Film crews and surveyors who work outdoors need a steady aerial picture from the mirrorless camera they already own. They want a six-rotor camera aircraft (a hexacopter) that points the camera independently of its own heading, and that a dealer can repair at the counter. We sell through specialist dealers at about €4,500 without camera, so parts and labour must stay near €2,200.

We are a small model-aircraft workshop. We can pay for only a few small mould tools, and two people do all the assembly with hand tools.

The camera is a Micro Four Thirds body 133 mm wide, 142 mm over its strap lugs, with a 1/4-20 UNC tripod thread. With its usual 12 mm lens it weighs about 0.7 kg. Customers fly in dry weather, 0 to 35 °C, from grass and tarmac, and charge 22.2 V packs.

| Need | Target or limit |
|---|---|
| Yearly volume | 200 |
| Span, motor to motor | 800 mm |
| Camera with lens | up to 1.0 kg |
| Take-off mass, usual camera | 6.3 kg |
| Hover, usual camera | 15 minutes at 830 W |
| Full thrust, heaviest camera | at least 1.6 times the weight |
| Camera pan | endless |
| Camera tilt | level to straight down |
| Horizon held | aircraft leaning 25° any way |
| Forward picture, 12 mm lens | no part of the aircraft in it up to 10° of forward lean |
| Ground clearance, camera not rolled | 40 mm |
| Hard landing | 2 g on one side, with 60 N sideways drag |
| Payload electrical fault | must not stop flight control |
| Changing a broken rotor arm | 30 minutes, hand tools |
| Cost without camera | €2,200 |

---

**What the aircraft must lift**

The mass limit is 6.3 kg, but frame, motors, electronics, pack, stabiliser and camera add up to an estimated 7.35 kg. I size for 7.35 kg. Hover then needs 72.1 N, or 12.0 N a rotor.

On an 800 mm circle, neighbouring rotors stand 400 mm apart. A 14-inch propeller (356 mm) leaves 44 mm between tips; a 15-inch one would leave 19 mm. I estimate 0.22 N m at 5,500 rpm in hover, and 22 N with 0.39 N m at 7,500 rpm. The motor gives 0.024 N m/A, so 0.39 N m takes 16 A of its 22 A. At 400 rpm per volt, 7,500 rpm needs 18.8 V before losses.

**Keeping the propellers out of the picture**

The lens sits 271 mm below the blades and sees 28° upward (6.5 mm half picture at 12 mm focal length). This decides the layout.

| Choice | Taken | Alternative | Why the alternative loses |
|---|---|---|---|
| Camera place | pan axis 182 mm ahead of the hub; blades appear at atan(271/260) = 46° | under the hub | atan(271/442) = 31.5°, only 3° to spare when level |
| Plates and tubes | phenolic laminate | carbon fibre | much stiffer, but too dear across 24 plates and 13 tubes |
| Arm tube | phenolic laminate | aluminium, same size | about 150 g more over six arms, and it conducts around the motor leads |
| Camera drive | direct motors | geared servos | tooth play shows in the picture |

The battery balances the forward camera from 195 mm behind the hub's axis. The centre of mass stays an estimated 11 mm ahead, which costs each front rotor about 0.57 N (72.1 N × 11 mm / (4 × 346 mm)).

**One clamp height for the whole frame**

Two hub plates, 4 mm below and 2.5 mm above, stand 25 mm apart. Slit clamps between them grip the 20 mm arms. The gimbal's 16 mm tubes use a smaller clamp of the same height and 26 mm screw pitch. That makes 39 clamps an aircraft and 7,800 a year, enough to pay for two moulds.

The outer arm clamp carries 22 N × 356/54 = 145 N, so it is 10 mm thick; gimbal clamps are 6 mm. The arm sees 22 N × 302 mm = 6.6 N m, or 25 MPa in a tube with a 1 mm wall. With a modulus near 10 GPa the motor rises about 9 mm at full thrust, 1 mm of it from bending between the root clamps. That softness is the price of the cheaper laminate, and flight-control tuning must allow for it. Whether it can is open until the first flights; if not, the arms need a thicker wall.

Eleven 4 mm shoulder screws also cross the boom, post, yoke tube and side tubes, so these do not rely on friction alone. The side tubes are alike, so each has one spare pair of holes. The arms and the cradle tube do rely on friction. A clamp that relaxes could let a rotor twist or the camera fall, so these seven tubes need cross screws too, at every joint including the motor mounts. That need is missed. A way past the phase leads in the arms, the speed controllers under the hub and the sensor board under the cradle tube has to be worked out first.

| Pieces | Material | Process and what it asks |
|---|---|---|
| Plates, but for the lower hub plate | phenolic laminate | routed; flat, round inner corners |
| Arms, gimbal tubes, mast | phenolic laminate | sawn square, some cross-drilled |
| Tube clamps | PA6-GF30 | injection moulded; draft, cored backs |
| Motor mounts, brackets, camera tray | aluminium 6061-T6 | milled |
| Bearing cups, hubs, pan neck | aluminium 6061-T6 | turned, drilled |
| Rails; legs | aluminium 6061-T6 | sawn, cross-drilled; rail ends turned |
| Skids; propeller adapters; lower hub plate | aluminium 7075-T6 | sawn; turned; milled |
| Battery fence, skid tees, leg plugs, mast head | PA12 | powder printed; no mould |
| Skid caps; pads | EPDM | moulded; sawn |
| Idler shaft | stainless steel 303 | turned |

**Three direct drives for the camera**

Pan, roll and tilt share one drive: a flat hollow-shaft motor on one plate and a 6805 bearing in a cup on the other. The large bearing takes side load off the motor's own bearings. Its outer ring floats 0.6 mm each way, so only the motor sets the shaft lengthways.

Each motor gives 0.3 N m rated and 0.4 N m peak. Pan needs 2.1 kg × 9.81 × 10 mm × sin 25° = 0.09 N m. Roll needs an estimated 0.08 N m with a 1 kg camera. Tilt needs little once balanced: the camera slides 20 mm fore and aft, and its links move 12 mm up or 5 mm down. A slip ring makes pan endless. Pins in arc slots stop roll at 35° each way, and tilt at 30° up and 115° down.

The gimbal hangs on two 10 mm rails in rubber bushes, to keep rotor shake from the camera. At 2 g a rail carries about 27.5 N, 80 mm ahead of its front hanger: 2.2 N m, or 38 MPa.

**Legs for a sideways landing**

With the heaviest camera one skid takes 7.66 kg at 2 g, 150 N, plus 60 N of drag. At the leg's root that is 150 N × 71 mm + 60 N × 329 mm = 30.4 N m. Two 4 mm shoulder screws 8 mm apart carry it in double shear at about 150 MPa. Their holes are reamed through bracket and socket together, which removes play.

If only the ends of a skid touch, each takes 75 N upward and 30 N sideways, 80.8 N together. Its tube then sees 80.8 N × 277 mm = 22.4 N m, or about 303 MPa. That is above the yield of 6061, hence 7075. The leg below its socket sees about 100 MPa, close to what the laminate can bear, so the legs are 6061 tube, about 50 g more for both. The 4 mm lower plate takes most of the 30.4 N m from the bracket. If it takes all of it, across the bracket's 54 mm less two screw holes, it sees 6 × 30.4 N m / (47 mm × (4 mm)²), or about 240 MPa. That is more than twice what laminate bears and leaves 6061 little to spare, so this plate is 7075 too, about 170 g more. It belongs in the drop test.

**Power and leads**

A 13 Ah pack feeds six 40 A speed controllers through 30 A fuses on a power board under the hub. Flight control and payload have separate converters and fuses. Phase leads run inside the arms to plugs near the motors. Camera leads pass through the slip ring and hollow shafts. The compass stands on a mast, 195 mm from the battery leads. The flight controller rides on four soft balls: 1.6 N/mm under 47 g gives about 30 Hz, against 92 Hz from the rotors.

**Building and repair**

The root screws stay slack until all six arms are in, then are tightened with the motors on a level table. Power board, legs and avionics follow. The finished gimbal slides onto the rails from the front and is clamped and pinned. Battery and propellers come last. To change an arm, the dealer slackens its clamps, draws its cross screws once it has them, takes off the motor mount and parts the phase plugs. For a front arm the flight controller comes off its balls first, because its plate covers one clamp screw.

**Check against the brief**

| Target | Verdict |
|---|---|
| 200 a year | tooling met: three small moulds, the rest without moulds. That two people can assemble 200 isn't shown: the hours for one aircraft have to be timed |
| 800 mm span | met: 2 × 400 mm |
| Dry weather, 0 to 35 °C; 22.2 V packs | pack met: six cells of 3.7 V. Pack voltage at 0 °C and the heat of motors and speed controllers at 35 °C are to be tested |
| 1.0 kg camera | drive torque met by estimate; to be flown |
| Camera fit | met: 160 mm free for 142 mm |
| 6.3 kg | missed: about 7.35 kg, before leads and the cross screws still to come. The frame has no single piece that gives back 1.05 kg: will the buyer accept the weighed mass, or pay for a lighter frame and camera drive? |
| 15 minutes at 830 W | power missed by estimate: 760 W at the shafts (6 × 0.22 N m × 576 rad/s) takes about 894 W if motors and speed controllers pass on 85%, and flight control, gimbal and video draw up to 53 W more (2.4 A × 22.2 V). At 6.3 kg the same sum gives about 760 W, so this stays open with the mass: a lighter aircraft, or a buyer who accepts the higher power. The 15 minutes are to be tested: up to 237 of 289 Wh used |
| Thrust 1.6 times weight | 132 N / 75.1 N = 1.76 by estimate, without leads and cross screws. A ratio of 1.6 allows 8.4 kg, against 7.66 kg so far; to be tested at the weighed mass |
| Endless pan, tilt to straight down | met: when the aircraft leans back, a 90° stop would fall short by the angle of lean, so the slot reaches 115° (90° + 25°). At the lowest link setting the cradle sweeps a radius of about 84 mm, and the yoke's nearest screw head stands at 87.5 mm. The leads only twist in the hollow shaft |
| Horizon at 25° lean | travel met: 30° tilt, 35° roll; steadiness to be tested |
| Clear forward picture | met: about 4° spare at 10° lean with the links at their highest and the camera fully back. Panned to the rear, skids and propellers show |
| 40 mm ground clearance | met: about 54 mm at the lowest link setting |
| Hard landing | to be drop-tested; by estimate the leg (100 MPa) stays below half the yield of 6061, while the lower plate (240 MPa) and the skid (303 MPa) reach about half and two thirds of 7075's, near 470 MPa |
| Payload fault | separate fuses and converters; to be tested by shorting each output |
| Arm change in 30 minutes | to be tested |
| €2,200 | not costed; laminate, shared clamps and printed one-offs serve it, but parts and labour have to be priced before release |

The model that follows still lacks the cross screws in the arms and the cradle tube. They hold up its release, as does the buyer's answer on mass and hover power.

design.py (build123d, millimetres) builds the pieces and their assembly, and ends with product, the parts list, where each made piece names the folder of its shop programs. Part 1 of 3:

FILE: design.py
"""Camera hexacopter: 800 mm span, fixed T-legs, three-axis tube gimbal on damped rails."""

import math

from build123d import *


# ---------------------------------------------------------------- sizes
M3_CLEAR = 3.4
M3_PILOT = 2.5
M3_DEPTH = 8  # of a blind thread
LEAD_IN = 0.3
RUBBER_GRIP = 0.5  # a side, of rubber that is pushed over a tube
BOND = 0.1  # a side, for epoxy in a turned seat
PRINT_BOND = 0.2  # and in a printed one

# Slit tube clamps, with the same screws and height on arms and gimbal
CLAMP_PITCH = 26  # between the two screws
CLAMP_H = 25  # and so between all plates
CLAMP_T = 6
ARM_CLAMP_T = 10  # the outer one bears 150 N at full thrust
CLAMP_W = CLAMP_PITCH + CLAMP_T
CLAMP_SLIT = 1.5
CLAMP_GRIP = 0.08  # off the bore, so that the largest moulding still closes on its tube
CLAMP_HOLE = 3.2
CLAMP_DRAFT = 0.6
CLAMP_SCREWS = (-CLAMP_PITCH / 2, CLAMP_PITCH / 2)
CLAMP_PILOT = (5.8, 1.2)  # diameter and height, round both screws under an arm clamp
PILOT_RECESS = 6  # for them, in the lower plate
PLATE_W = CLAMP_W + 2  # of a plate that lies on clamps
PLATE_RIM = 4  # beyond the last screw

# Hub
ROTORS = 6
ARM_Z = 359
HUB_R = 105
HUB_FLAT = 48  # at each arm
LOWER_T = 4  # it carries the legs and the rails
TOP_T = 2.5
HUB_UNDER = -CLAMP_H / 2 - LOWER_T
HUB_TOP = CLAMP_H / 2 + TOP_T
ROOT_CLAMPS = (44, 98)  # radii
HUB_HOLE = 44
POST_R = 94  # hub standoffs
POST_ANGLES = (30, 150, 210, 330)
WIRE_SLOT = (76, 31.5)  # beside each end of a speed controller
WIRE_SLOT_SIZE = (12, 7.5)  # a bullet plug passes its grommet
GROMMET_LIP = 1
GROMMET_WALL = 1.2

# Arms and motor mounts
MOTOR_R = 400
ARM_D = 20
TUBE_WALL = 1
ARM_START = 38
ARM_L = 330
BULLET = (5, 22)  # a mated pair of phase plugs in its sleeve
BULLET_X = -95  # inside the arm, from the motor's axis
BULLET_SPREAD = 46  # degrees between the three, as they lie on the arm's wall
MOUNT_X = -46  # middle of the clamp block, from the motor's axis
MOUNT_L = 36
MOUNT_W = 33
MOUNT_GAP = 0.6  # left open between mount and cap
MOUNT_TOP = 11.5
RIDGE_W = 19.4
RIDGE_CHAMFER = 2.5
MOUNT_SEAT = 7  # under the screws' heads
MOUNT_PITCH = 29
MOUNT_WAIST = (22, 4)  # length and depth of the hollow in each side
MOUNT_SCREWS = [(MOUNT_X + s * MOUNT_PITCH / 2, y) for s in (-1, 1) for y in CLAMP_SCREWS]
MOUNT_UNDER = -12
MOUNT_SLOT = (27, 6, 4.5)  # length, width, y
DISH_D = 47
DISH_NECK = 26
DISH_TOP = 6
DISH_UNDER = -2
DISH_POCKET_D = 43
DISH_FLOOR = 3.3
DISH_HOLE = 10
DISH_VENT_D = 8
DISH_VENT_R = 15

# Rotor motor, 3515 outrunner
MOTOR_D = 40
MOTOR_H = 38
MOTOR_HOLES = [(r * math.cos(math.radians(a)), r * math.sin(math.radians(a))) for r, a in ((12.5, 45), (9.5, 135), (12.5, 225), (9.5, 315))]  # 25 x 19 cross
MOTOR_FLOOR = 5.5
MOTOR_SHAFT = 5
MOTOR_CAN = (12, 29.5)
MOTOR_CEILING = 32.5
MOTOR_STACK = (13, 28)
MOTOR_STATOR_D = 34
MOTOR_TUBE_D = 14
MOTOR_BEARINGS = (0, 24)  # 685

# Propeller, 14 x 6 inch, and its adapter: 12 N in hover at 5500 rpm and 0.22 N m, 22 N at 7500 rpm and 0.39 N m
ADAPTER_D = 21
ADAPTER_T = 6
ADAPTER_H = 30.5
ADAPTER_SCREW_R = 7
ADAPTER_PILOT = 2.5  # deep
ADAPTER_HOLE = 2.7
ADAPTER_SINK = (5, 2.7)  # counterbores, so that the propeller lies flat however it is turned
SERRATION = (6, 0.3)  # inner radius and depth of the vee grooves that bite into the propeller's hub
SERRATION_ANGLES = [a + d for a in (90, 210, 330) for d in range(-30, 31, 15)]
STUD_D = 5
PROP_R = 178
PROP_PITCH = 152
PROP_HUB_D = 17
PROP_HUB_H = 7
PROP_BORE = 5.05
PROP_WASHER = (15, 1, 5.3)  # ISO 7093: diameter, thickness, hole
STUD_THREAD = ADAPTER_T + PROP_HUB_H - 1  # where it ends
BLADE = [(5, 11, 4.5), (15, 15, 4.2), (30, 25, 3.8), (55, 33, 3.3), (85, 32, 2.8), (120, 27, 2.2), (150, 20, 1.6), (168, 13.5, 1.1), (PROP_R, 6, 0.6)]  # radius, chord, thickness
BLADE_ROOT = (36, 22)  # radius at which the blade reaches its steepest angle, and that angle
AEROFOIL = [(0.6, 0.78), (0.3, 1), (0.1, 0.82), (0.025, 0.56), (0, 0.3), (0.025, 0.13), (0.1, 0.04), (0.3, 0), (0.6, 0)]  # Clark Y, as shares of chord and thickness
TRAILING_EDGE = 0.25
PROP_ANGLES = (5, 10, 50, 0, 5, -20)

# Legs and skids
LEG_X = 100
LEG_Z = 326
LEG_LEAN = 12.5
LEG_BOLTS = (-1, 7)  # up the leg
LEG_BOLT_D = 4
SHOULDER_THREAD = (1.5, 7)  # of a stock 4 mm shoulder screw: from the shoulder's end to the start and the end of the M3 thread
LEG_BOLT = (20, *SHOULDER_THREAD)  # the shoulder's length first
SHOULDER_HEAD = (7, 3)
TANG_T = 10
TANG_D = 16
TANG_TOP = 12
TANG_ROOT = -9
CHEEK_T = 5.5
BRACKET_X = (86, 106)
BRACKET_W = 54
BRACKET_T = 5
BRACKET_SCREW = (91, 22)
SOCKET_D = 25
SOCKET = (-10, -41)  # along the leg
LEG_TOP = -14
SKID_Z = 10
SKID_D = 12
SKID_WALL = 0.8
SKID_L = 630  # both lie level and parallel
LEG_REACH = (LEG_Z - SKID_Z) / math.cos(math.radians(LEG_LEAN))
TEE_D = 25
TEE_H = 34
TEE_FLOOR = 8.5
TEE_BAR_D = 17
TEE_BAR_L = 60
TEE_BOLT = 28
TEE_SEAT = 25.2  # between bolt head and nut
PLUG_L = 26
LEG_L = round(LEG_REACH + LEG_TOP - TEE_FLOOR)
LEG_HOLE = LEG_L + TEE_BOLT - LEG_REACH - LEG_TOP
CAP_D = 20
CAP_L = 24
CAP_DEPTH = 17
CAP_RIM = 1.5
PAD_D = 18
PAD_L = 45
PAD_Y = 128
BAND = (-41.5, 42)  # top and length of the marker sleeve on the left leg

# Rails
RAIL_X = 74
RAIL_Z = 321
RAIL_D = 10
RAIL_FRONT = -222
RAIL_L = 400
RAIL_EDGE = 0.3  # chamfer at both ends, outside and in
HANGER_Y = (-102, 40)
HANGER_W = 21
HANGER_T = 6
HANGER_BORE = 14
HANGER_DROP = ARM_Z + HUB_UNDER - RAIL_Z
HANGER_SCREWS = (-6.5, 6.5)
BUSH_D = 16.5
BUSH_LIP = 2
RAIL_CLAMP_L = 18
RAIL_CLAMP_R = 8
RAIL_CLAMP_SCREW = 9  # inboard of the rail
RAIL_CLAMP_PITCH = 11
RAIL_CLAMP_JAW = 5
RAIL_SLIT = 1
RAIL_PIN = (2, 16, 0.4, 0.45, 0.24)  # spring pins keep each rail in its rear bush, and the gimbal on the rails
RAIL_PIN_GAP = RAIL_PIN[0] / 2 + 0.3  # from what a pin stops

TRAY_T = 4
BATTERY = (55, 150, 90)
BATTERY_Y = 195  # it balances the gimbal
BATTERY_FRONT = BATTERY_Y - BATTERY[1] / 2
BATTERY_REAR = BATTERY_Y + BATTERY[1] / 2
BATTERY_PAD = (50, 140, 1)
BATTERY_LEAD_Z = 50  # over the tray
STRAP_Y = (154, 236)
STRAP_W = 20
STRAP_T = 1.5
FENCE_PLAY = 0.5  # a side; the fence keeps the pack 11 clear of the rear propellers, straps or none
FENCE_T = 2.5
FENCE_H = 40
FENCE_TAIL_H = 18
FENCE_SLOPE = (222, 252)  # between these two heights
FENCE_BOSS = (7, 14)
FENCE_PILOT = (2.3, 11)  # for a 2.9 tapping screw
FENCE_X = BATTERY[0] / 2 + FENCE_PLAY  # inside
FENCE_SCREWS = [(s * (FENCE_X + 4), BATTERY_Y + y) for s in (-1, 1) for y in (-68, 0, 68)]
FENCE_CLIP = (-FENCE_X - 6, 17)  # x and z of the satellite receiver's lead
TRAY_END = BATTERY_REAR + FENCE_PLAY + FENCE_T
MAIN_PLUG = (31, 14, 30)  # each half of the QS8 battery connector
MAIN_NOSE = (27, 10, 14)
MAIN_POLES = (-8, 8)
MAIN_SEAT = (92, 11)  # y of the socket's back, and z over the tray
MAIN_SLOT = (28, 10, 110)  # in the tray, behind the hub: length, width, y
MAST_Y = 297  # the compass stands 195 from the battery leads, whose field there is 1.7 microtesla at full thrust
MAST_D = 8
MAST_L = 118
MAST_FOOT = (8, 26)  # floor and rim of its socket, over the tray
MAST_HEAD = (24, 2.5, 12)  # diameter, thickness, depth of its socket
MAST_SOCKET_D = 13
GPS_D = 50
GPS_H = 14
ESC = (24, 48, 10)
ESC_R = 68
TIE_W = 3.6
TIE_T = 1.2
TIE_HEAD = (4.6, 6.2, 6.4)
TIE_BUNDLE = 4.8  # of leads that are tied to a gimbal tube
POWER_D = 84
POWER_SPACER = 15
POWER_HOLES = [(x, y) for x in (-16.5, 16.5) for y in (-28.5, 28.5)]
POWER_PAD_R = 36
POWER_PAD_GAP = 7
POWER_PLUGS = {"5 V": (11, 1), "video": (-11, 1), "gimbal": (0, -10)}  # the board hangs face down, so that these are in reach from below
POWER_INLET = [(5.5, 14), (-5.5, 14)]  # plus, minus
BOARD_T = 1.6
LEAD_SLOT = (36, 8, 1)  # length, width, y
XT30 = (10.2, 20.5, 5.2)  # plug and socket, mated
XT30_Y = -97
FC = (44, 68, 15)
FC_Y = -44
FC_PLATE_T = 2
DAMPER_H = 10  # hollow balls of 0.4 N/mm: 30 Hz with the 47 g on them, a third of the rotors' 92 Hz in hover
DAMPER_D = 10
DAMPER_NECK = 5
DAMPER_LIP = (7, 1.2)
DAMPER_WALL = 0.8
DAMPERS = [(x, y) for x in (-20, 20) for y in (-30, 30)]
RADIO = (40, 22, 10)
DECK_R = 68  # radius at which radios and alarm stand

# Gimbal drive, three alike; z runs from the motor's mounting face to the output
CAGE_T = 2
CAGE_R = 27
CAGE_LUG = 9  # width of the lugs for the standoffs
CAGE_POST_R = 36
CAGE_FACE = CLAMP_H + CAGE_T
EAR_CLAMPS = (46, 70)
EAR_LOCK = sum(EAR_CLAMPS) / 2  # lock screws pass through post, boom, yoke tube and side tubes, so that none of these hangs by friction alone
LOCK_D = 4  # they are shoulder screws, which seat without bending the plates
LOCK_HOLE = LOCK_D + 0.2
LOCK_WASHER = (8, 1)
LOCK_SCREW = (30 - LOCK_WASHER[1], *SHOULDER_THREAD)  # as for the leg bolt, from under the washer
LOCK_NUT_WASHER = (9, 0.8, 3.2)  # ISO 7093: diameter, thickness, hole; it lifts the nut from the screw's neck onto its thread
GM_D = 62
GM_H = 22
GM_BASE_D = 54
GM_BOLT_R = 15
GM_LEAD_R = 21
GM_LEAD_HOLE = 6
GM_BORE = 10
GM_SHAFT = 12
GM_CAN = (6.5, 18.5)
GM_STACK = (7.5, 15.5)
GM_STATOR_D = 52
GM_TUBE_D = 25
GM_BEARINGS = (1, 12)  # 6801
BEARING = (25, 37, 7)  # 6805
HUB_SEAT = BEARING[0] + 0.01  # k5
RING_FLOAT = 0.6  # each way, of the outer ring in its H7 cup: the motor alone sets the shaft lengthways
CUP_D = 50
CUP_T = 9
CUP_DEPTH = BEARING[2] + 2 * RING_FLOAT
CUP_LIP_D = 34
CUP_BOLT_R = 22
SHOULDER_D = 28.5
SPIGOT = 1.5
SPIGOT_D = BEARING[0] - 0.04
HUB_BOLT_R = 9.25
RING_Z = CAGE_FACE + RING_FLOAT
RING_FACE = RING_Z + BEARING[2]
OUT_Z = CAGE_FACE + CUP_T + 1
OUT_T = SHOULDER_THREAD[1]  # the lock screw ends flush, clear of the bearing cup
BACKING_T = 4
OUT_SEAT = GM_H + 16.5  # under the heads of the hub screws
DISC_FACE = OUT_Z + 2  # of the tilt axis's stop disc
OUT_LOCK = -19
OUT_HOLE = 9
OUT_CLAMPS = (-27, 27)
COUNTERBORE = 6
STOP_R = 21.7
STOP_SLOT = 3.6
STOP_PIN = (3, 10, 0.6, 0.6, 0.36)  # spring pin: diameter, length, wall, taper, slot
LINER_D = OUT_HOLE + 0.6
LINER_L = 41  # sleeve that guards the leads in a hollow shaft
NECK_LINER_L = 48
LINER_WALL = 0.8
NECK_L = 15
NECK_RECESS = SPIGOT + 0.5

# Gimbal frame
PAN_Y = -182
PAN_UNDER = 330
PAN_R = 54
PAN_EARS = (55, 78)
PAN_NOSE = (44, 64)
TILT_AHEAD = 32  # of the pan axis, to balance it
TILT_Z = 137.5
ROLL_POSE = 2
ROLL_TRAVEL = 35
TILT_UP = 30
TILT_DOWN = 115  # straight down, even when the aircraft leans back 25 degrees
TUBE_D = 16
YOKE_Y = 108  # the sensor board's plug swings clear of the yoke at the lowest link trim
TILT_MOTOR_X = -108.5  # with the camera, the yoke balances about the roll axis
IDLER_X = 130.5
LEFT_X = TILT_MOTOR_X + CLAMP_H / 2
ROLL_MOTOR_Y = YOKE_Y + CLAMP_H / 2 + OUT_T + OUT_Z
POST_Y = ROLL_MOTOR_Y - CLAMP_H / 2
BOOM_Z = PAN_UNDER + CAGE_FACE - NECK_L - OUT_Z - OUT_T - CLAMP_H / 2 - TILT_Z
BRANCH_CLAMPS = (22, 36)
BRANCH_LOCK = sum(BRANCH_CLAMPS) / 2
BRANCH_END = 11  # a tube that meets another stops so far from its axis
EAR_TUBE_END = 40
BOOM_L = 160
BOOM_TRIM = (-10, 0, 10)  # holes for its lock screw, to trim the pan axis
POST_L = BOOM_Z + PLATE_W / 2 - EAR_TUBE_END
YOKE_L = IDLER_X - LEFT_X - 2 * BRANCH_END
SIDE_L = YOKE_Y + PLATE_W / 2 - EAR_TUBE_END
LINK_W = 8
LINK_X = (TILT_MOTOR_X + DISC_FACE + LINK_W / 2, 104)
CRADLE_DROP = 58
LINK_TRIM = (-12, 5)  # the strips slide on their upper screws, to balance the camera in height
CRADLE_L = LINK_X[1] - LINK_X[0] + LINK_W
IDLER_BEARING = (8, 16, 5)  # 688
IDLER_SEAT = IDLER_BEARING[1] - 0.015  # a light press fit
IDLER_FIT = IDLER_BEARING[0] - 0.02  # the shaft slides through both inner rings, and its nut clamps them
IDLER_LIP_D = 14
IDLER_SLEEVE_D = 10.5
IDLER_SLEEVE_BORE = 8.2
IDLER_SLEEVE_L = CLAMP_W - 2 * IDLER_BEARING[2]
IDLER_THREAD_L = 10
IDLER_COLLAR = (5.2, 3)  # bore, thickness

# Camera carrier
LENS_X = 33.5
CARRIER = (50, 56, 10.5)
CARRIER_TONGUE = (12, 88)  # under the slide screws
CARRIER_CLAMPS = (-18, 18)
CHANNEL = (28, 5)
SLIDE = (40, 68, 11)
SLIDE_SCREWS = (-30, 30)  # clear of the sensor plate over the whole travel
SLIDE_TRAVEL = 20
TRIPOD_D = 6.35  # 1/4-20 UNC, ISO 1222
TRIPOD_SEAT = 5
TRIPOD_SLOT = (6.6, 13)  # widths for the screw and its head
TRIPOD_TRAVEL = 18  # to balance a heavier lens
CAMERA_BACK = 4  # in that slot, where this camera balances
CARRIER_Z = CLAMP_H / 2 - CRADLE_DROP
SLIDE_Z = CARRIER_Z + CARRIER[2] - CHANNEL[1]
CAMERA_X = (-83, 50)  # from the lens
CAMERA_Y = (-12, 26)
CAMERA_SEAMS = (59, 83)  # under the top cover, and under the flash
SEAM = 0.6
LENS_Z = 33
LENS_SEAT = 8  # ahead of the body
BAYONET = [(19, 0), (19, -2), (20.5, -2), (20.5, -3.5)]  # Micro Four Thirds mount
SENSOR = (26, 22)
SENSOR_HOLES = [(-9, 7), (9, -7)]
SENSOR_SPACER = 2
CONTROLLER = 53
CONTROLLER_PITCH = 45
CONTROLLER_SPACER = 10
CONTROLLER_LEADS = 8  # sockets of the two leads from the slip ring, either side of the middle
CONTROLLER_PLUGS = {-1: -13, 0: -2, 1: 9}  # video, sensor, tilt motor
SLIP_D = 22
SLIP_H = 26
SLIP_FLANGE = (44.5, 2.4)
SLIP_BOLT_R = 17.5
SLIP_HOLE = 5.5
SLIP_ROTOR = (7.8, 10)  # diameter, and how far it stands out
SLIP_SLEEVE = (10.6, 7.2, 10)  # outside, bore, length: the elastic coupling to the motor's shaft
SLIP_SLEEVE_Z = -13
SLIP_MOUNT_T = 5.5
SLIP_CHANNEL = (28, 1.8)  # over the heads of the pan motor's screws
SLIP_SLOT = (-23.5, 11)  # x and length, for the pan motor's lead

UP = (Align.CENTER, Align.CENTER, Align.MIN)
DOWN = (Align.CENTER, Align.CENTER, Align.MAX)


def polar(r, angle):
    return r * math.cos(math.radians(angle)), r * math.sin(math.radians(angle))


def square(r):
    """Four holes on the diagonals, at radius r."""
    return [polar(r, 45 + 90 * k) for k in range(4)]


def turned(x, y, angle):
    v = Vector(x, y).rotate(Axis.Z, angle)
    return v.X, v.Y


ARM_ANGLES = [360 / ROTORS * k for k in range(ROTORS)]
ROOT_SCREWS = [turned(r, y, a) for a in ARM_ANGLES for r in ROOT_CLAMPS for y in CLAMP_SCREWS]
TRAY_SCREWS = [p for p in ROOT_SCREWS if p[1] > 0 and abs(p[0]) < p[1] / 2]
BRACKET_SCREWS = [p for p in ROOT_SCREWS if abs(p[0]) > BRACKET_X[0]]
PLAIN_SCREWS = [p for p in ROOT_SCREWS if p not in TRAY_SCREWS + BRACKET_SCREWS]
HUB_POSTS = [polar(POST_R, a) for a in POST_ANGLES]
HANGERS = [(x, y) for x in (-RAIL_X, RAIL_X) for y in HANGER_Y]
HANGER_HOLES = [(x + dx, y) for x, y in HANGERS for dx in HANGER_SCREWS]
BRACKET_HOLES = [(s * BRACKET_SCREW[0], t * BRACKET_SCREW[1]) for s in (1, -1) for t in (-1, 1)]
DECK = {"alarm": 30, "receiver": 210, "video": 330}
RAIL_PIN_Y = [*[HANGER_Y[1] + s * (HANGER_T / 2 + BUSH_LIP + RAIL_PIN_GAP) for s in (-1, 1)], PAN_Y - RAIL_CLAMP_L / 2 - RAIL_PIN_GAP]
CAGE_ANGLES = (90, 180, 270)
CAGE_POSTS = [polar(CAGE_POST_R, a) for a in CAGE_ANGLES]
PAN_POSTS = [polar(CAGE_POST_R, a) for a in (0, 180)]
PAN_SPACERS = [(r, a) for a, radii in ((0, PAN_EARS), (180, PAN_EARS), (90, PAN_NOSE)) for r in radii]
RAIL_CLAMP_HOLES = [(s * (RAIL_X - RAIL_CLAMP_SCREW), t * RAIL_CLAMP_PITCH / 2) for s in (1, -1) for t in (-1, 1)]
CONTROLLER_HOLES = [(x * CONTROLLER_PITCH / 2, y * CONTROLLER_PITCH / 2) for x in (-1, 1) for y in (-1, 1)]
OUT_HOLES = [(x, y) for x in CLAMP_SCREWS for y in OUT_CLAMPS]
CARRIER_HOLES = [(x, y) for x in CARRIER_CLAMPS for y in CLAMP_SCREWS]
DISH_VENTS = [polar(DISH_VENT_R, a) for a in (0, 90, 270)]
ADAPTER_HOLES = [polar(ADAPTER_SCREW_R, a) for a in (30, 150, 270)]
SLIP_HOLES = [polar(SLIP_BOLT_R, a) for a in (0, 120, 240)]
BULLETS = [polar((ARM_D - BULLET[0]) / 2 - TUBE_WALL, 270 + i * BULLET_SPREAD) for i in (-1, 0, 1)]  # y, z
WIRE_SLOTS = [(WIRE_SLOT[0], s * WIRE_SLOT[1]) for s in (1, -1)]
# Holes for the lock screws: how far along the tube, and the angle about it
BOOM_HOLES = [(BRANCH_LOCK - BRANCH_END, 0), *[(POST_Y - BRANCH_END - TILT_AHEAD + OUT_LOCK + trim, 90) for trim in BOOM_TRIM]]
POST_HOLES = [(EAR_LOCK - EAR_TUBE_END, 0), (BOOM_Z - EAR_TUBE_END, 90)]
YOKE_HOLES = [(BRANCH_LOCK - BRANCH_END, 0), (YOKE_L + BRANCH_END - BRANCH_LOCK, 0), (-OUT_LOCK - LEFT_X - BRANCH_END, 90)]
SIDE_HOLES = [(EAR_LOCK - EAR_TUBE_END, 0), (EAR_LOCK - EAR_TUBE_END, 90), (YOKE_Y - EAR_TUBE_END, 90)]  # the first for the tilt cage, the second for the idler, so that both tubes are alike


def through(places, d):
    """Holes along z through the part that is being built."""
    with Locations(*places):
        Cylinder(d / 2, 200, mode=Mode.SUBTRACT)


def blind_thread(d, pitch, depth):
    """A tapped hole from z = 0 down, with its tap drill three pitches deeper."""
    core, end = (d - pitch) / 2, -depth - 3 * pitch
    return revolve(lathe((0, 0), (d / 2, 0), (d / 2, -depth), (core, -depth), (core, end), (0, end - 0.6 * core)), Axis.Z, mode=Mode.PRIVATE)


def lathe(*points):
    """Half section (radius, z) of a turned shape."""
    with BuildSketch(Plane.XZ, mode=Mode.PRIVATE) as half:
        with BuildLine():
            Polyline(*points, close=True)
        make_face()
    return half.sketch


# ---------------------------------------------------------------- hub
def hub_outline():
    with BuildSketch(mode=Mode.PRIVATE) as outline:
        Polygon(*[turned(HUB_R, s * HUB_FLAT / 2, a) for a in ARM_ANGLES for s in (-1, 1)], align=None)
        fillet(outline.vertices(), 12)
    return outline.sketch


def make_lower_plate():
    with BuildPart() as plate:
        with BuildSketch() as outline:
            add(hub_outline())
            with Locations((-RAIL_X, HANGER_Y[0] + 24), (RAIL_X, HANGER_Y[0] + 24)):
                RectangleRounded(28, 62, 6)  # lugs for the front hangers
            fillet([v for v in outline.vertices() if -100 < v.Y < -40 and (abs(abs(v.X) - RAIL_X + 14) < 0.01 or abs(abs(v.X) - RAIL_X - 14) < 0.01) and math.hypot(v.X, v.Y) < HUB_R + 3], 4)
            Circle(HUB_HOLE / 2, mode=Mode.SUBTRACT)
            with PolarLocations(0, ROTORS):
                with Locations(*WIRE_SLOTS):
                    SlotOverall(*WIRE_SLOT_SIZE, mode=Mode.SUBTRACT)
                with Locations(*[(ESC_R + s * (ESC[0] + TIE_T) / 2, 0) for s in (-1, 1)]):
                    SlotOverall(TIE_W + 3.4, 2.6, rotation=90, mode=Mode.SUBTRACT)
            with PolarLocations(52, ROTORS, 30):
                SlotOverall(26, 10, mode=Mode.SUBTRACT)  # windows
        extrude(amount=LOWER_T)
        through(HUB_POSTS + HANGER_HOLES + BRACKET_HOLES + POWER_HOLES, M3_CLEAR)
        with Locations(*[(x, y, LOWER_T) for x, y in ROOT_SCREWS]):
            CounterBoreHole(M3_CLEAR / 2, PILOT_RECESS / 2, CLAMP_PILOT[1])
    return plate.part


def make_top_plate():
    with BuildPart() as plate:
        with BuildSketch():
            add(hub_outline())
            with Locations((0, LEAD_SLOT[2])):
                SlotOverall(*LEAD_SLOT[:2], mode=Mode.SUBTRACT)
            with Locations((0, 70)):
                SlotOverall(32, 18, rotation=90, mode=Mode.SUBTRACT)  # window under the battery tray
        extrude(amount=TOP_T)
        through(ROOT_SCREWS + HUB_POSTS, M3_CLEAR)
        through([(x, y + FC_Y) for x, y in DAMPERS], DAMPER_NECK)
    return plate.part


def make_battery_tray():
    wide = FENCE_X + FENCE_BOSS[0] + 1
    with BuildPart() as tray:
        with BuildSketch() as outline:
            side = [(17, 38), (44, 88), (44, 112), (wide, 126), (wide, TRAY_END)]
            Polygon(*side, *[(-x, y) for x, y in reversed(side)], align=None)
            fillet(outline.vertices(), 5)
            with Locations(*[(s * (BATTERY[0] / 2 + 8), y) for s in (-1, 1) for y in STRAP_Y]):
                RectangleRounded(16, STRAP_W + 6, 3, mode=Mode.SUBTRACT)  # notches that keep the straps
            with Locations((0, BATTERY_Y), (0, STRAP_Y[1])):
                RectangleRounded(28, 30, 8, mode=Mode.SUBTRACT)
            with Locations((0, MAIN_SLOT[2])):
                SlotOverall(*MAIN_SLOT[:2], mode=Mode.SUBTRACT)
        extrude(amount=TRAY_T)
        through(TRAY_SCREWS + FENCE_SCREWS, M3_CLEAR)
    return tray.part


def make_battery_fence():
    """Stands on the tray: walls round the pack, a nose that holds the battery socket, and a tail that holds the mast."""
    length, outside = BATTERY[1] + 2 * FENCE_PLAY, FENCE_X + FENCE_T
    seat_y, seat_z = MAIN_SEAT
    nose_w, nose_h, nose_y = MAIN_PLUG[0] + 2 * PRINT_BOND, MAIN_PLUG[1] + 2 * PRINT_BOND, seat_y - MAIN_PLUG[2] + 4
    front = BATTERY_FRONT - FENCE_PLAY - FENCE_T
    with BuildPart() as fence:
        with BuildSketch():
            with Locations((0, BATTERY_Y)):
                RectangleRounded(2 * outside, length + 2 * FENCE_T, 2 + FENCE_T)
            with Locations(*[(0, y) for y in STRAP_Y]):
                RectangleRounded(2 * (outside + STRAP_T), STRAP_W + 4 + 2 * FENCE_T, 1)  # the straps pass inside the walls
            for inset, mode in ((0, Mode.ADD), (FENCE_T, Mode.SUBTRACT)):
                half, back = outside - 2 - 2 * inset, TRAY_END - FENCE_T + inset
                Polygon((-half, back), (half, back), (0, MAST_Y + 6 - 1.5 * inset), align=None, mode=mode)
            with Locations((0, BATTERY_Y)):
                RectangleRounded(2 * FENCE_X, length, 2, mode=Mode.SUBTRACT)
            with Locations(*[(0, y) for y in STRAP_Y]):
                Rectangle(2 * (FENCE_X + STRAP_T), STRAP_W + 4, mode=Mode.SUBTRACT)
        extrude(amount=FENCE_H)
        with BuildSketch(Plane.YZ):
            Polygon((FENCE_SLOPE[0], FENCE_H), (FENCE_SLOPE[1], FENCE_TAIL_H), (2 * MAST_Y, FENCE_TAIL_H), (2 * MAST_Y, FENCE_H), align=None)
            with Locations((BATTERY_Y, 26)):
                SlotOverall(40, 14)  # windows that cool the pack
        extrude(amount=2 * outside, both=True, mode=Mode.SUBTRACT)
        with Locations(*FENCE_SCREWS):
            Cylinder(FENCE_BOSS[0] / 2, FENCE_BOSS[1], align=UP)
            Cylinder(FENCE_PILOT[0] / 2, FENCE_PILOT[1], align=UP, mode=Mode.SUBTRACT)
        with Locations(*[(FENCE_CLIP[0], y, FENCE_CLIP[1]) for y in STRAP_Y]):  # clips for the receiver's lead
            Box(6, 6, 6)
            Cylinder(1.3, 6, rotation=(90, 0, 0), mode=Mode.SUBTRACT)
            Box(1.6, 6, 3, align=UP, mode=Mode.SUBTRACT)

        with Locations((0, nose_y, 0)):
            Box(nose_w + 4, front - nose_y, seat_z + nose_h / 2 + 2, align=(Align.CENTER, Align.MIN, Align.MIN))
        with Locations((0, seat_y, seat_z)):
            Box(nose_w, MAIN_PLUG[2], nose_h, align=(Align.CENTER, Align.MAX, Align.CENTER), mode=Mode.SUBTRACT)
            Box(*MAIN_NOSE[:2], MAIN_NOSE[1], mode=Mode.SUBTRACT)  # window in the socket's seat
        with Locations((0, seat_y + 2, 0)):
            Box(nose_w, front - seat_y - 2, FENCE_H, align=(Align.CENTER, Align.MIN, Align.MIN), mode=Mode.SUBTRACT)  # well for its leads

        with Locations((0, MAST_Y, 0)):
            Cylinder(MAST_SOCKET_D / 2, MAST_FOOT[1], align=UP)
            Cylinder(MAST_D / 2 - TUBE_WALL, MAST_FOOT[1], align=UP, mode=Mode.SUBTRACT)
            Box(MAST_SOCKET_D, 3, MAST_FOOT[0] - 1, align=(Align.MAX, Align.CENTER, Align.MIN), mode=Mode.SUBTRACT)  # way out for the lead
            with Locations((0, 0, MAST_FOOT[0])):
                Cylinder(MAST_D / 2 + PRINT_BOND, MAST_FOOT[1], align=UP, mode=Mode.SUBTRACT)
    return fence.part


def make_avionics_plate():
    with BuildPart() as plate:
        with BuildSketch():
            RectangleRounded(50, 70, 5)
            with Locations((0, -12), (0, 12)):
                Circle(7, mode=Mode.SUBTRACT)
        extrude(amount=FC_PLATE_T)
        through(DAMPERS, DAMPER_NECK)
    return plate.part


def make_mast():
    return tube(MAST_D, MAST_L)


def make_mast_head():
    """z = 0 lies on the end of the mast."""
    (d, thick, deep), socket, seat, bore = MAST_HEAD, MAST_SOCKET_D / 2, MAST_D / 2 + PRINT_BOND, MAST_D / 2 - TUBE_WALL
    with BuildPart() as head:
        revolve(lathe((seat + 0.5, -deep), (socket, -deep), (socket, socket - d / 2), (d / 2, 0), (d / 2, thick), (bore, thick), (bore, 0), (seat, 0), (seat, 0.5 - deep)), Axis.Z)
    return head.part


def clamp_mouth(bore, thick, length):
    """Half of a clamp's bore, from its middle out through the lead-in."""
    r, land = bore / 2, thick / 2 - 0.5
    return revolve(lathe((0, 0), (r, 0), (r, land), (r + 1, land + 1), (r + 1, length), (0, length)), Axis.Z, mode=Mode.PRIVATE)


def tube_clamp(bore, thick, crown=0, pilots=False):
    """Tube along x, screws along z, the slit toward +y. Cored from both backs to keep the walls even, but for a crown over the tube."""
    core = thick - 3.4
    with BuildPart() as clamp:
        with BuildSketch():
            SlotOverall(CLAMP_W, thick, rotation=90)
        extrude(amount=CLAMP_H / 2, taper=CLAMP_DRAFT)
        with BuildSketch(Plane.XY.offset(CLAMP_H / 2)):
            RectangleRounded(core, 19.6, 1.25)
            if crown:
                Rectangle(thick, crown, mode=Mode.SUBTRACT)
        extrude(amount=-9, taper=1, mode=Mode.SUBTRACT)
        with BuildSketch(Plane.YZ):  # wall round the tube
            Circle(bore / 2 + 1.8)
            split(bisect_by=Plane.XZ, keep=Keep.BOTTOM)
        extrude(amount=core / 2 + 0.2, both=True)
        mirror(about=Plane.XY)
        if pilots:
            with BuildSketch(Plane.XY.offset(-CLAMP_H / 2)):
                with Locations(*[(0, y) for y in CLAMP_SCREWS]):
                    Circle(CLAMP_PILOT[0] / 2)
            extrude(amount=-CLAMP_PILOT[1], taper=3)
        with BuildSketch():
            with Locations(*[(0, y) for y in CLAMP_SCREWS]):
                Circle(CLAMP_HOLE / 2)
        extrude(amount=CLAMP_H, both=True, taper=-CLAMP_DRAFT, mode=Mode.SUBTRACT)
        for side in (90, -90):
            add(clamp_mouth(bore, thick, thick), rotation=(0, side, 0), mode=Mode.SUBTRACT)
        Box(2 * thick, CLAMP_W, CLAMP_SLIT, align=(Align.CENTER, Align.MIN, Align.CENTER), mode=Mode.SUBTRACT)
    return clamp.part


def make_arm_clamp():
    return tube_clamp(ARM_D - CLAMP_GRIP, ARM_CLAMP_T, crown=8, pilots=True)


def tube(d, length, wall=TUBE_WALL):
    with BuildPart() as part:
        with BuildSketch():
            Circle(d / 2)
            Circle(d / 2 - wall, mode=Mode.SUBTRACT)
        extrude(amount=length)
    return part.part


# ---------------------------------------------------------------- arms and rotors
def make_arm():
    return tube(ARM_D, ARM_L)


def mount_block():
    with BuildSketch(mode=Mode.PRIVATE) as block:
        with Locations((MOUNT_X, 0)):
            RectangleRounded(MOUNT_L, MOUNT_W, 3.5)
            with Locations((0, MOUNT_W / 2), (0, -MOUNT_W / 2)):
                RectangleRounded(MOUNT_WAIST[0], 2 * MOUNT_WAIST[1], 3.5, mode=Mode.SUBTRACT)  # between the screw bosses
    return block.sketch


SEAT_END = MOUNT_X + MOUNT_L / 2


def make_motor_mount():
    with BuildPart() as mount:
        with BuildSketch(Plane.XY.offset(DISH_UNDER)):  # a spoon that tapers to the block
            reach = math.hypot(SEAT_END, DISH_NECK / 2)
            flank = 180 - math.degrees(math.atan2(DISH_NECK / 2, -SEAT_END) + math.acos(DISH_D / 2 / reach))
            with BuildLine():
                Polyline(polar(DISH_D / 2, flank), (SEAT_END, DISH_NECK / 2), (SEAT_END, -DISH_NECK / 2), polar(DISH_D / 2, -flank))
                CenterArc((0, 0), DISH_D / 2, -flank, 2 * flank)
            make_face()
        extrude(amount=DISH_TOP - DISH_UNDER)
        with Locations((SEAT_END, 0, MOUNT_GAP / 2)):
            Box(2, MOUNT_W, DISH_TOP, align=DOWN, mode=Mode.SUBTRACT)  # clear of the cap
        extrude(Pos(0, 0, MOUNT_GAP / 2) * mount_block(), MOUNT_SEAT - MOUNT_GAP / 2)
        with BuildSketch(Plane.XY.offset(MOUNT_SEAT)):  # ridge over the tube
            with Locations((MOUNT_X, 0)):
                Rectangle(MOUNT_L, RIDGE_W)
        extrude(amount=MOUNT_TOP - MOUNT_SEAT)
        chamfer(mount.edges().group_by(Axis.Z)[-1].filter_by(Axis.X), RIDGE_CHAMFER)
        with Locations((0, 0, DISH_FLOOR)):
            Cylinder(DISH_POCKET_D / 2, 10, align=DOWN, mode=Mode.SUBTRACT)
        with BuildSketch() as seat:  # for the tube; its round end lets the leads in
            with Locations((SEAT_END - MOUNT_L, 0)):
                SlotCenterToCenter(2 * MOUNT_L, ARM_D)
        extrude(amount=DISH_UNDER, mode=Mode.SUBTRACT)
        revolve(split(seat.sketch, bisect_by=Plane.XZ, mode=Mode.PRIVATE), Axis.X, mode=Mode.SUBTRACT)
        through([(0, 0)], DISH_HOLE)
        through(DISH_VENTS, DISH_VENT_D)
        through(MOTOR_HOLES + MOUNT_SCREWS, M3_CLEAR)
    return mount.part


def make_mount_cap():
    with BuildPart() as cap:
        extrude(Pos(0, 0, MOUNT_UNDER) * mount_block(), -MOUNT_UNDER - MOUNT_GAP / 2)
        Cylinder(ARM_D / 2, 200, rotation=(0, 90, 0), mode=Mode.SUBTRACT)
        with BuildSketch():
            with Locations((MOUNT_X, MOUNT_SLOT[2]), (MOUNT_X, -MOUNT_SLOT[2])):
                SlotOverall(*MOUNT_SLOT[:2])
        extrude(amount=MOUNT_UNDER, mode=Mode.SUBTRACT)
        through(MOUNT_SCREWS, 3)
    return cap.part


def stator(d, bore, stack, teeth):
    """Lamination stack: a yoke ring and teeth with shoes."""
    with BuildPart() as part:
        with BuildSketch(Plane.XY.offset(stack[0])):
            Circle(d / 2)
            Circle(d / 2 - 1, mode=Mode.SUBTRACT)
            with PolarLocations(d / 2, teeth, 180 / teeth):
                Rectangle(4, 1.6, mode=Mode.SUBTRACT)
            with PolarLocations((d + bore) / 4, teeth):
                Rectangle((d - bore) / 2 - 1, 2.4)
            Circle(bore / 2 + 2.5)
            Circle(bore / 2, mode=Mode.SUBTRACT)
        extrude(amount=stack[1] - stack[0])
    return part.part


def windings(d, bore, stack, teeth, head):
    """A coil round each tooth, standing out of the stack by head, and the ring that links them."""
    inner, outer = bore / 2 + 2.6, d / 2 - 1.7
    flank = math.tan(math.pi / teeth) * 0.92
    with BuildPart() as part:
        with BuildSketch(Plane.XY.offset(stack[0] - head)):
            with PolarLocations(0, teeth):
                Polygon((inner, -inner * flank), (outer, -outer * flank), (outer, outer * flank), (inner, inner * flank), align=None)
        extrude(amount=stack[1] - stack[0] + 2 * head)
        with BuildSketch(Plane.XY.offset(stack[0] - head)):
            Circle(outer - 1)
            Circle(outer - 4, mode=Mode.SUBTRACT)
        extrude(amount=-1.3 * head if head > 2.2 else -0.8)
        with BuildSketch(Plane.XY.offset(stack[0])):
            with PolarLocations((d + bore) / 4, teeth):
                Rectangle((d - bore) / 2, 2.4)
        extrude(amount=stack[1] - stack[0], mode=Mode.SUBTRACT)
    return part.part


def magnet_can(d, stator_d, can, stack, poles):
    """Steel ring with its magnets, 0.3 clear of the stator."""
    ring = (d - stator_d) / 5
    with BuildPart() as part:
        with BuildSketch(Plane.XY.offset(stack[0])):
            Circle(d / 2 - ring / 2)
            Circle(stator_d / 2 + 0.3, mode=Mode.SUBTRACT)
            with PolarLocations(d / 2 - 3, poles):
                Rectangle(8, 1.2, mode=Mode.SUBTRACT)
        extrude(amount=stack[1] - stack[0])
        with BuildSketch(Plane.XY.offset(can[0])):
            Circle(d / 2)
            Circle(d / 2 - ring, mode=Mode.SUBTRACT)
        extrude(amount=can[1] - can[0])
    return part.part


def make_motor_base():
    r, top = MOTOR_D / 2, MOTOR_CAN[0] - 0.5
    with BuildPart() as base:
        revolve(lathe((5.5, 0), (r - 3, 0), (r, 3.5), (r, top), (r - 1.5, top), (r - 1.5, MOTOR_FLOOR), (MOTOR_TUBE_D / 2, MOTOR_FLOOR), (MOTOR_TUBE_D / 2, 29), (5.5, 29),
                      (5.5, MOTOR_BEARINGS[1]), (4.5, MOTOR_BEARINGS[1]), (4.5, 5), (5.5, 5)), Axis.Z)
        with PolarLocations(r - 2, 4):
            with Locations((0, 0, MOTOR_FLOOR + 1.75)):
                Box(8, 16, 3.5, mode=Mode.SUBTRACT)  # windows that show the copper
        with BuildSketch():
            with PolarLocations(r - 3, 4):
                SlotOverall(10, 3.5, rotation=90)  # vents under them
        extrude(amount=MOTOR_FLOOR, mode=Mode.SUBTRACT)
        with Locations(*MOTOR_HOLES):
            Cylinder(1.5, MOTOR_FLOOR, align=UP, mode=Mode.SUBTRACT)
    return base.part


def make_motor_stator():
    return stator(MOTOR_STATOR_D, MOTOR_TUBE_D, MOTOR_STACK, 12)


def make_motor_windings():
    return windings(MOTOR_STATOR_D, MOTOR_TUBE_D, MOTOR_STACK, 12, 3)


def make_motor_bearing():
    return tube(11, 5, (11 - MOTOR_SHAFT - 0.06) / 2)


def make_motor_can():
    return magnet_can(MOTOR_D, MOTOR_STATOR_D, MOTOR_CAN, MOTOR_STACK, 14)


def make_motor_bell():
    r, s, rim = MOTOR_D / 2, MOTOR_SHAFT / 2, MOTOR_CAN[1]
    with BuildPart() as bell:  # with its shaft and the circlip under the base
        revolve(lathe((0, -2.5), (s, -2.5), (s, -0.8), (4, -0.8), (4, -0.1), (s, -0.1), (s, 29.1), (3.4, 29.1), (3.4, MOTOR_CEILING), (r - 1.2, MOTOR_CEILING), (r - 1.2, rim), (r, rim), (r, MOTOR_CEILING + 1),
                      (ADAPTER_D / 2 + 1.5, MOTOR_H), (s - 0.02, MOTOR_H), (s - 0.02, MOTOR_H + 2), (0, MOTOR_H + 2)), Axis.Z)
        through([polar(15.3, 30 + 60 * k) for k in range(6)], 6)
        through(ADAPTER_HOLES, 2.5)
    return bell.part


def make_propeller_adapter():
    r, s = ADAPTER_D / 2, STUD_D / 2
    with BuildPart() as adapter:
        revolve(lathe((0, 0), (r - LEAD_IN, 0), (r, LEAD_IN), (r, ADAPTER_T - 0.5), (r - 0.5, ADAPTER_T), (s, ADAPTER_T), (s, ADAPTER_H - 0.6), (s - 0.6, ADAPTER_H), (0, ADAPTER_H)), Axis.Z)
        Cylinder(MOTOR_SHAFT / 2, ADAPTER_PILOT, align=UP, mode=Mode.SUBTRACT)  # pilot on the motor's shaft
        with Locations(*[(x, y, ADAPTER_T) for x, y in ADAPTER_HOLES]):
            CounterBoreHole(ADAPTER_HOLE / 2, ADAPTER_SINK[0] / 2, ADAPTER_SINK[1])
        start, depth = SERRATION
        for angle in SERRATION_ANGLES:
            with BuildSketch(Plane.YZ.rotated((0, 0, angle)).offset(start)):
                Polygon((0, ADAPTER_T - depth), (1, ADAPTER_T - depth + 1), (-1, ADAPTER_T - depth + 1), align=None)
            extrude(amount=r, mode=Mode.SUBTRACT)
    return adapter.part


def blade_section(r, chord, thick, hand):
    """The aerofoil at radius r on the +x blade, set to the propeller's pitch."""
    steepest = BLADE_ROOT[1] * math.sin(math.pi / 2 * min(r / BLADE_ROOT[0], 1)) ** 2
    angle = min(steepest, math.degrees(math.atan(PROP_PITCH / (2 * math.pi * r))))
    outline = [(1, TRAILING_EDGE / thick), *AEROFOIL, (1, 0)]
    with BuildSketch(Plane.YZ.offset(r), mode=Mode.PRIVATE) as foil:
        with BuildLine():
            points = [turned(hand * chord * (0.5 - along), thick * (up - 0.5), hand * angle) for along, up in outline]
            skin = Spline(*[(y, z + PROP_HUB_H / 2) for y, z in points])
            Line(skin @ 1, skin @ 0)
        make_face()
    return foil.sketch


def propeller(hand):
    """hand 1 lifts when it turns anticlockwise, seen from above."""
    blade = loft([blade_section(*station, hand) for station in BLADE])
    with BuildPart() as prop:
        Cylinder(PROP_HUB_D / 2, PROP_HUB_H, align=UP)
        with PolarLocations(0, 2):
            add(blade)
        through([(0, 0)], PROP_BORE)
    return prop.part


def make_left_propeller():
    return propeller(1)


def make_right_propeller():
    return propeller(-1)


# ---------------------------------------------------------------- legs
LEG_BOLT_PLACES = [(LEG_X - s * math.sin(math.radians(LEG_LEAN)), LEG_Z - ARM_Z - HUB_UNDER + s * math.cos(math.radians(LEG_LEAN))) for s in LEG_BOLTS]
BRACKET_THREADS = [(ROOT_CLAMPS[1], y) for y in CLAMP_SCREWS] + BRACKET_HOLES[:2]
FORK_W = TANG_T + 0.1
FORK_ROOF = -2.5
FORK_END = LEG_BOLT_PLACES[0][1] - 5


def make_leg_bracket():
    """z = 0 lies against the lower plate."""
    x, length = sum(BRACKET_X) / 2, BRACKET_X[1] - BRACKET_X[0]
    with BuildPart() as bracket:
        with BuildSketch():
            with Locations((x, 0)):
                RectangleRounded(length, BRACKET_W, 3)
        extrude(amount=-BRACKET_T)
        with BuildSketch():
            with Locations((BRACKET_X[1] - 8, 0)):
                RectangleRounded(16, FORK_W + 2 * CHEEK_T, 1)
        extrude(amount=FORK_END)
        with Locations((x, 0, FORK_ROOF)):
            Box(2 * length, FORK_W, 30, align=DOWN, mode=Mode.SUBTRACT)
        through(BRACKET_THREADS, 3)
        with Locations(*[(x, 0, z) for x, z in LEG_BOLT_PLACES]):
            Cylinder(LEG_BOLT_D / 2, BRACKET_W, rotation=(90, 0, 0), mode=Mode.SUBTRACT)
    return bracket.part


def make_leg_socket():
    r, bore = SOCKET_D / 2, ARM_D / 2 + BOND
    with BuildPart() as socket:
        revolve(lathe((0, TANG_TOP), (TANG_D / 2 - 2.5, TANG_TOP), (TANG_D / 2, TANG_TOP - 2.5), (TANG_D / 2, SOCKET[0]), (r - 1.5, SOCKET[0]), (r, SOCKET[0] - 1.5), (r, SOCKET[1]),
                      (bore + 0.5, SOCKET[1]), (bore, SOCKET[1] + 0.5), (bore, LEG_TOP), (0, LEG_TOP)), Axis.Z)
        with Locations((0, TANG_T, TANG_ROOT), (0, -TANG_T, TANG_ROOT)):
            Box(SOCKET_D, TANG_T, 30, align=UP, mode=Mode.SUBTRACT)  # flats of the tang
        with Locations(*[(0, 0, z) for z in LEG_BOLTS]):
            Cylinder(LEG_BOLT_D / 2, SOCKET_D, rotation=(90, 0, 0), mode=Mode.SUBTRACT)
    return socket.part


def make_leg():
    with BuildPart() as leg:
        add(tube(ARM_D, LEG_L))
        with Locations((0, 0, LEG_HOLE)):
            Cylinder(M3_CLEAR / 2, 2 * ARM_D, rotation=(0, 90, 0), mode=Mode.SUBTRACT)
    return leg.part


def make_leg_plug():  # keeps the bolt of the tee from crushing the leg
    with BuildPart() as plug:
        Cylinder(ARM_D / 2 - TUBE_WALL - PRINT_BOND, PLUG_L, align=UP)
        chamfer(plug.edges().group_by(Axis.Z)[-1], 1)
        with Locations((0, 0, LEG_HOLE)):
            Cylinder(M3_CLEAR / 2, ARM_D, rotation=(0, 90, 0), mode=Mode.SUBTRACT)
    return plug.part


def make_skid_tee():
    """The skid runs along y through the origin."""
    with BuildPart() as tee:
        revolve(lathe((0, 0), (TEE_BAR_D / 2 - 1, 0), (TEE_D / 2, TEE_FLOOR - 1), (TEE_D / 2, TEE_H), (0, TEE_H)), Axis.Z)
        Cylinder(TEE_BAR_D / 2, TEE_BAR_L, rotation=(90, 0, 0))
        with Locations((0, 0, TEE_BOLT)):
            Cylinder(4, TEE_SEAT, rotation=(0, 90, 0))  # seats for bolt and nut
            Cylinder(M3_CLEAR / 2, 2 * TEE_D, rotation=(0, 90, 0), mode=Mode.SUBTRACT)
        with Locations((0, 0, LEG_REACH + LEG_TOP - LEG_L)):
            Cylinder(ARM_D / 2 + PRINT_BOND, TEE_H, align=UP, mode=Mode.SUBTRACT)
        Cylinder(SKID_D / 2 + PRINT_BOND, 2 * TEE_BAR_L, rotation=(90, 0, 0), mode=Mode.SUBTRACT)
    return tee.part


def make_skid():
    return tube(SKID_D, SKID_L, SKID_WALL)


def make_skid_pad():
    return tube(PAD_D, PAD_L, (PAD_D - SKID_D) / 2 + RUBBER_GRIP)


def make_skid_cap():
    with BuildPart() as cap:
        Cylinder(CAP_D / 2, CAP_L, align=UP)
        fillet(cap.edges().group_by(Axis.Z)[-1], 7)
        fillet(cap.edges().group_by(Axis.Z)[0], CAP_RIM)
        Cylinder(SKID_D / 2 - RUBBER_GRIP, CAP_DEPTH, align=UP, mode=Mode.SUBTRACT)
    return cap.part


def make_leg_band():
    return tube(ARM_D + 0.6, BAND[1], 0.3)


# ---------------------------------------------------------------- rails
def make_rail():
    with BuildPart() as rail:
        add(tube(RAIL_D, RAIL_L))
        chamfer(rail.edges().filter_by(GeomType.CIRCLE), RAIL_EDGE)
        with Locations(*[(0, 0, y - RAIL_FRONT) for y in RAIL_PIN_Y]):
            Cylinder(RAIL_PIN[0] / 2, 2 * RAIL_D, rotation=(0, 90, 0), mode=Mode.SUBTRACT)
    return rail.part


def make_rail_hanger():
    """The rail runs along z; +y is up."""
    with BuildPart() as hanger:
        with BuildSketch():
            Circle(HANGER_W / 2)
            Rectangle(HANGER_W, HANGER_DROP, align=(Align.CENTER, Align.MIN))
            Circle(HANGER_BORE / 2, mode=Mode.SUBTRACT)
        extrude(amount=HANGER_T / 2, both=True)
        with Locations(*[(x, HANGER_DROP, 0) for x in HANGER_SCREWS]):
            add(blind_thread(3, 0.5, M3_DEPTH), rotation=(-90, 0, 0), mode=Mode.SUBTRACT)
    return hanger.part


def make_rail_bush():
    a, b, bore = HANGER_T / 2, HANGER_T / 2 + BUSH_LIP, RAIL_D / 2 - RUBBER_GRIP
    with BuildPart() as bush:
        side = [(bore, b - 0.5), (bore + 0.5, b), (BUSH_D / 2 - 1, b), (BUSH_D / 2, b - 1), (BUSH_D / 2, a), (HANGER_BORE / 2, a)]
        revolve(lathe(*side, *[(r, -z) for r, z in reversed(side)]), Axis.Z)
    return bush.part


RAIL_CLAMP_TOP = PAN_UNDER - RAIL_Z
RAIL_CLAMP_LUG = RAIL_CLAMP_SCREW + 4

def make_rail_clamp():
    """The rail runs along z; +y is up, -x inboard."""
    with BuildPart() as clamp:
        with BuildSketch() as outline:
            Circle(RAIL_CLAMP_R)
            Rectangle(RAIL_CLAMP_R, RAIL_CLAMP_TOP, align=(Align.MIN, Align.MIN))
            with Locations((0, -RAIL_CLAMP_JAW)):
                Rectangle(RAIL_CLAMP_LUG, RAIL_CLAMP_TOP + RAIL_CLAMP_JAW, align=(Align.MAX, Align.MIN))
            fillet([v for v in outline.vertices() if v.Y < -1 and v.X > -RAIL_CLAMP_R], 4.5)
            Circle(RAIL_D / 2, mode=Mode.SUBTRACT)
            Rectangle(2 * RAIL_CLAMP_LUG, RAIL_SLIT, align=(Align.MAX, Align.CENTER), mode=Mode.SUBTRACT)
        extrude(amount=RAIL_CLAMP_L / 2, both=True)
        with Locations((-RAIL_CLAMP_SCREW, 0, 0)):
            with Locations(*[(0, 0, z * RAIL_CLAMP_PITCH / 2) for z in (-1, 0, 1)]):
                Cylinder(1.5, 30, rotation=(90, 0, 0), mode=Mode.SUBTRACT)
            Cylinder(M3_CLEAR / 2, 15, rotation=(90, 0, 0), align=UP, mode=Mode.SUBTRACT)
    return clamp.part


# ---------------------------------------------------------------- gimbal drives
def with_ears(r, ears):
    """A round plate with ears (angle, length), blended in."""
    with BuildSketch(mode=Mode.PRIVATE) as outline:
        Circle(r)
        for angle, length in ears:
            with Locations(Rot(0, 0, angle)):
                RectangleRounded(length + PLATE_RIM, PLATE_W, PLATE_RIM, align=(Align.MIN, Align.CENTER))
        fillet([v for v in outline.vertices() if abs(math.hypot(v.X, v.Y) - r) < 0.01 and min(abs(v.X), abs(v.Y)) > 1], 6)
    return outline.sketch


def cage_plate(outline, holes, motor_side, locks=()):
    with BuildPart() as plate:
        extrude(outline, CAGE_T)
        if locks:
            through(locks, LOCK_HOLE)
        through(holes + square(GM_BOLT_R if motor_side else CUP_BOLT_R), M3_CLEAR)
        through([(0, 0)], GM_SHAFT if motor_side else CUP_LIP_D)
        if motor_side:
            through([polar(GM_LEAD_R, 90 * k) for k in range(4)], GM_LEAD_HOLE)  # for air and the motor's lead
    return plate.part


def pan_plate(more, motor_side):
    outline = with_ears(PAN_R, [(0, PAN_EARS[1]), (180, PAN_EARS[1]), (90, PAN_NOSE[1])])
    return cage_plate(outline, PAN_POSTS + more + [turned(r, y, a) for r, a in PAN_SPACERS for y in CLAMP_SCREWS], motor_side)


def make_pan_top_plate():
    return pan_plate([], True)


def make_pan_bottom_plate():
    return pan_plate(RAIL_CLAMP_HOLES, False)


def ear_plate(middle, more, motor_side):
    """An ear for the tube, and a lug for each standoff."""
    with BuildSketch(mode=Mode.PRIVATE) as outline:
        add(middle)
        RectangleRounded(EAR_CLAMPS[1] + PLATE_RIM, PLATE_W, PLATE_RIM, align=(Align.MIN, Align.CENTER))
        for angle in CAGE_ANGLES:
            with Locations(polar(CAGE_POST_R / 2, angle)):
                SlotCenterToCenter(CAGE_POST_R, CAGE_LUG, rotation=angle)
        roots = [v for v in outline.vertices() if min(abs(v.X), abs(v.Y)) > 1 and math.hypot(v.X, v.Y) < CAGE_POST_R - 4]
        fillet([v for v in roots if min(abs(abs(c) - half) for c in (v.X, v.Y) for half in (CAGE_LUG / 2, PLATE_W / 2)) < 0.01], 3)
    return cage_plate(outline.sketch, CAGE_POSTS + more + [(x, y) for x in EAR_CLAMPS for y in CLAMP_SCREWS], motor_side, [(EAR_LOCK, 0)])


def make_motor_plate():
    return ear_plate(RectangleRounded(CONTROLLER, CONTROLLER, PLATE_RIM), CONTROLLER_HOLES, True)


def make_bearing_plate():
    return ear_plate(Circle(CAGE_R), [], False)


def frame_block(bore):
    """Stands between two plates like a clamp: the bore along z, the screws along y."""
    with BuildPart() as block:
        with BuildSketch():
            RectangleRounded(CLAMP_W, CLAMP_H, 1)
            Circle(bore / 2, mode=Mode.SUBTRACT)
        extrude(amount=CLAMP_T / 2, both=True)
        with Locations(*[(x, 0) for x in CLAMP_SCREWS]):
            Cylinder(M3_PILOT / 2, CLAMP_H, rotation=(90, 0, 0), mode=Mode.SUBTRACT)
            with Locations((0, CLAMP_H / 2), (0, -CLAMP_H / 2)):
                Cylinder(1.5, 2 * M3_DEPTH, rotation=(90, 0, 0), mode=Mode.SUBTRACT)
    return block.part


def make_cage_spacer():
    return frame_block(ARM_D)


def make_gimbal_motor_base():
    r, low, high = GM_BASE_D / 2, GM_BEARINGS[0] + 5, GM_BEARINGS[1]
    with BuildPart() as base:
        revolve(lathe((10.5, 0), (r, 0), (r, 2.5), (19, 4.5), (GM_TUBE_D / 2, 4.5), (GM_TUBE_D / 2, high + 5), (10.5, high + 5), (10.5, high), (9.5, high), (9.5, low), (10.5, low)), Axis.Z)
        with Locations(*square(GM_BOLT_R)):
            Cylinder(1.5, 4.5, align=UP, mode=Mode.SUBTRACT)
    return base.part


def make_gimbal_motor_stator():
    return stator(GM_STATOR_D, GM_TUBE_D, GM_STACK, 24)


def make_gimbal_motor_windings():
    return windings(GM_STATOR_D, GM_TUBE_D, GM_STACK, 24, 2)


def make_gimbal_motor_bearing():
    return tube(21, 5, (21 - GM_SHAFT - 0.06) / 2)


def make_gimbal_motor_can():
    return magnet_can(GM_D, GM_STATOR_D, GM_CAN, GM_STACK, 22)


def make_gimbal_motor_bell():
    r, s, rim = GM_D / 2, GM_SHAFT / 2, GM_CAN[1]
    with BuildPart() as bell:  # with its hollow shaft and circlip
        revolve(lathe((GM_BORE / 2, 0.2), (7, 0.2), (7, 0.9), (s, 0.9), (s, 17.1), (7, 17.1), (7, 17.6), (13, 17.6), (15, rim), (r, rim), (r, rim + 1), (r - 9, GM_H),
                      (s - 0.02, GM_H), (s - 0.02, GM_H + 2), (GM_BORE / 2, GM_H + 2)), Axis.Z)
        through(square(HUB_BOLT_R), 3)
    return bell.part


def make_bearing_cup():
    r, seat, lip = CUP_D / 2, BEARING[1] / 2, CUP_LIP_D / 2
    with BuildPart() as cup:
        revolve(lathe((seat + LEAD_IN, 0), (r - LEAD_IN, 0), (r, LEAD_IN), (r, CUP_T - LEAD_IN), (r - LEAD_IN, CUP_T), (lip, CUP_T), (lip, CUP_DEPTH), (seat, CUP_DEPTH), (seat, LEAD_IN)), Axis.Z)
        through(square(CUP_BOLT_R), 3)
        through([(0, STOP_R)], STOP_PIN[0])
    return cup.part


HUB_END = RING_FACE - SPIGOT - 0.2


def make_drive_hub():
    bore, seat = GM_SHAFT / 2, HUB_SEAT / 2
    with BuildPart() as hub:
        revolve(lathe((bore + LEAD_IN, GM_H), (SHOULDER_D / 2, GM_H), (SHOULDER_D / 2, RING_Z), (seat, RING_Z), (seat, HUB_END - 0.5), (seat - 0.5, HUB_END), (bore, HUB_END), (bore, GM_H + LEAD_IN)), Axis.Z)
        through(square(HUB_BOLT_R), CLAMP_HOLE)
    return hub.part


def spigot(to):
    """Enters the bearing's inner ring and bears on its face."""
    return lathe((0, RING_FACE - SPIGOT), (SPIGOT_D / 2 - LEAD_IN, RING_FACE - SPIGOT), (SPIGOT_D / 2, RING_FACE - SPIGOT + LEAD_IN), (SPIGOT_D / 2, RING_FACE), (SHOULDER_D / 2, RING_FACE), (SHOULDER_D / 2, to), (0, to))


def make_pan_neck():
    with BuildPart() as neck:
        revolve(spigot(RING_FACE + NECK_L), Axis.Z)
        with Locations((0, 0, RING_FACE + NECK_L)):
            Cylinder(BEARING[0] / 2, NECK_RECESS, align=DOWN, mode=Mode.SUBTRACT)
        through([(0, 0)], GM_SHAFT)
        through(square(HUB_BOLT_R), CLAMP_HOLE)
    return neck.part


def stop_slot(start, sweep):
    """Shortened by the pin's play, so that its ends meet the pin at the ends of the sweep."""
    play = math.degrees((STOP_SLOT - STOP_PIN[0]) / 2 / STOP_R)
    with BuildSketch(Plane.XY.offset(OUT_Z), mode=Mode.PRIVATE) as slot:
        with BuildLine(mode=Mode.PRIVATE) as arc:
            CenterArc((0, 0), STOP_R, start + play, sweep - 2 * play)
        SlotArc(arc.edge(), STOP_SLOT)
    return slot.sketch
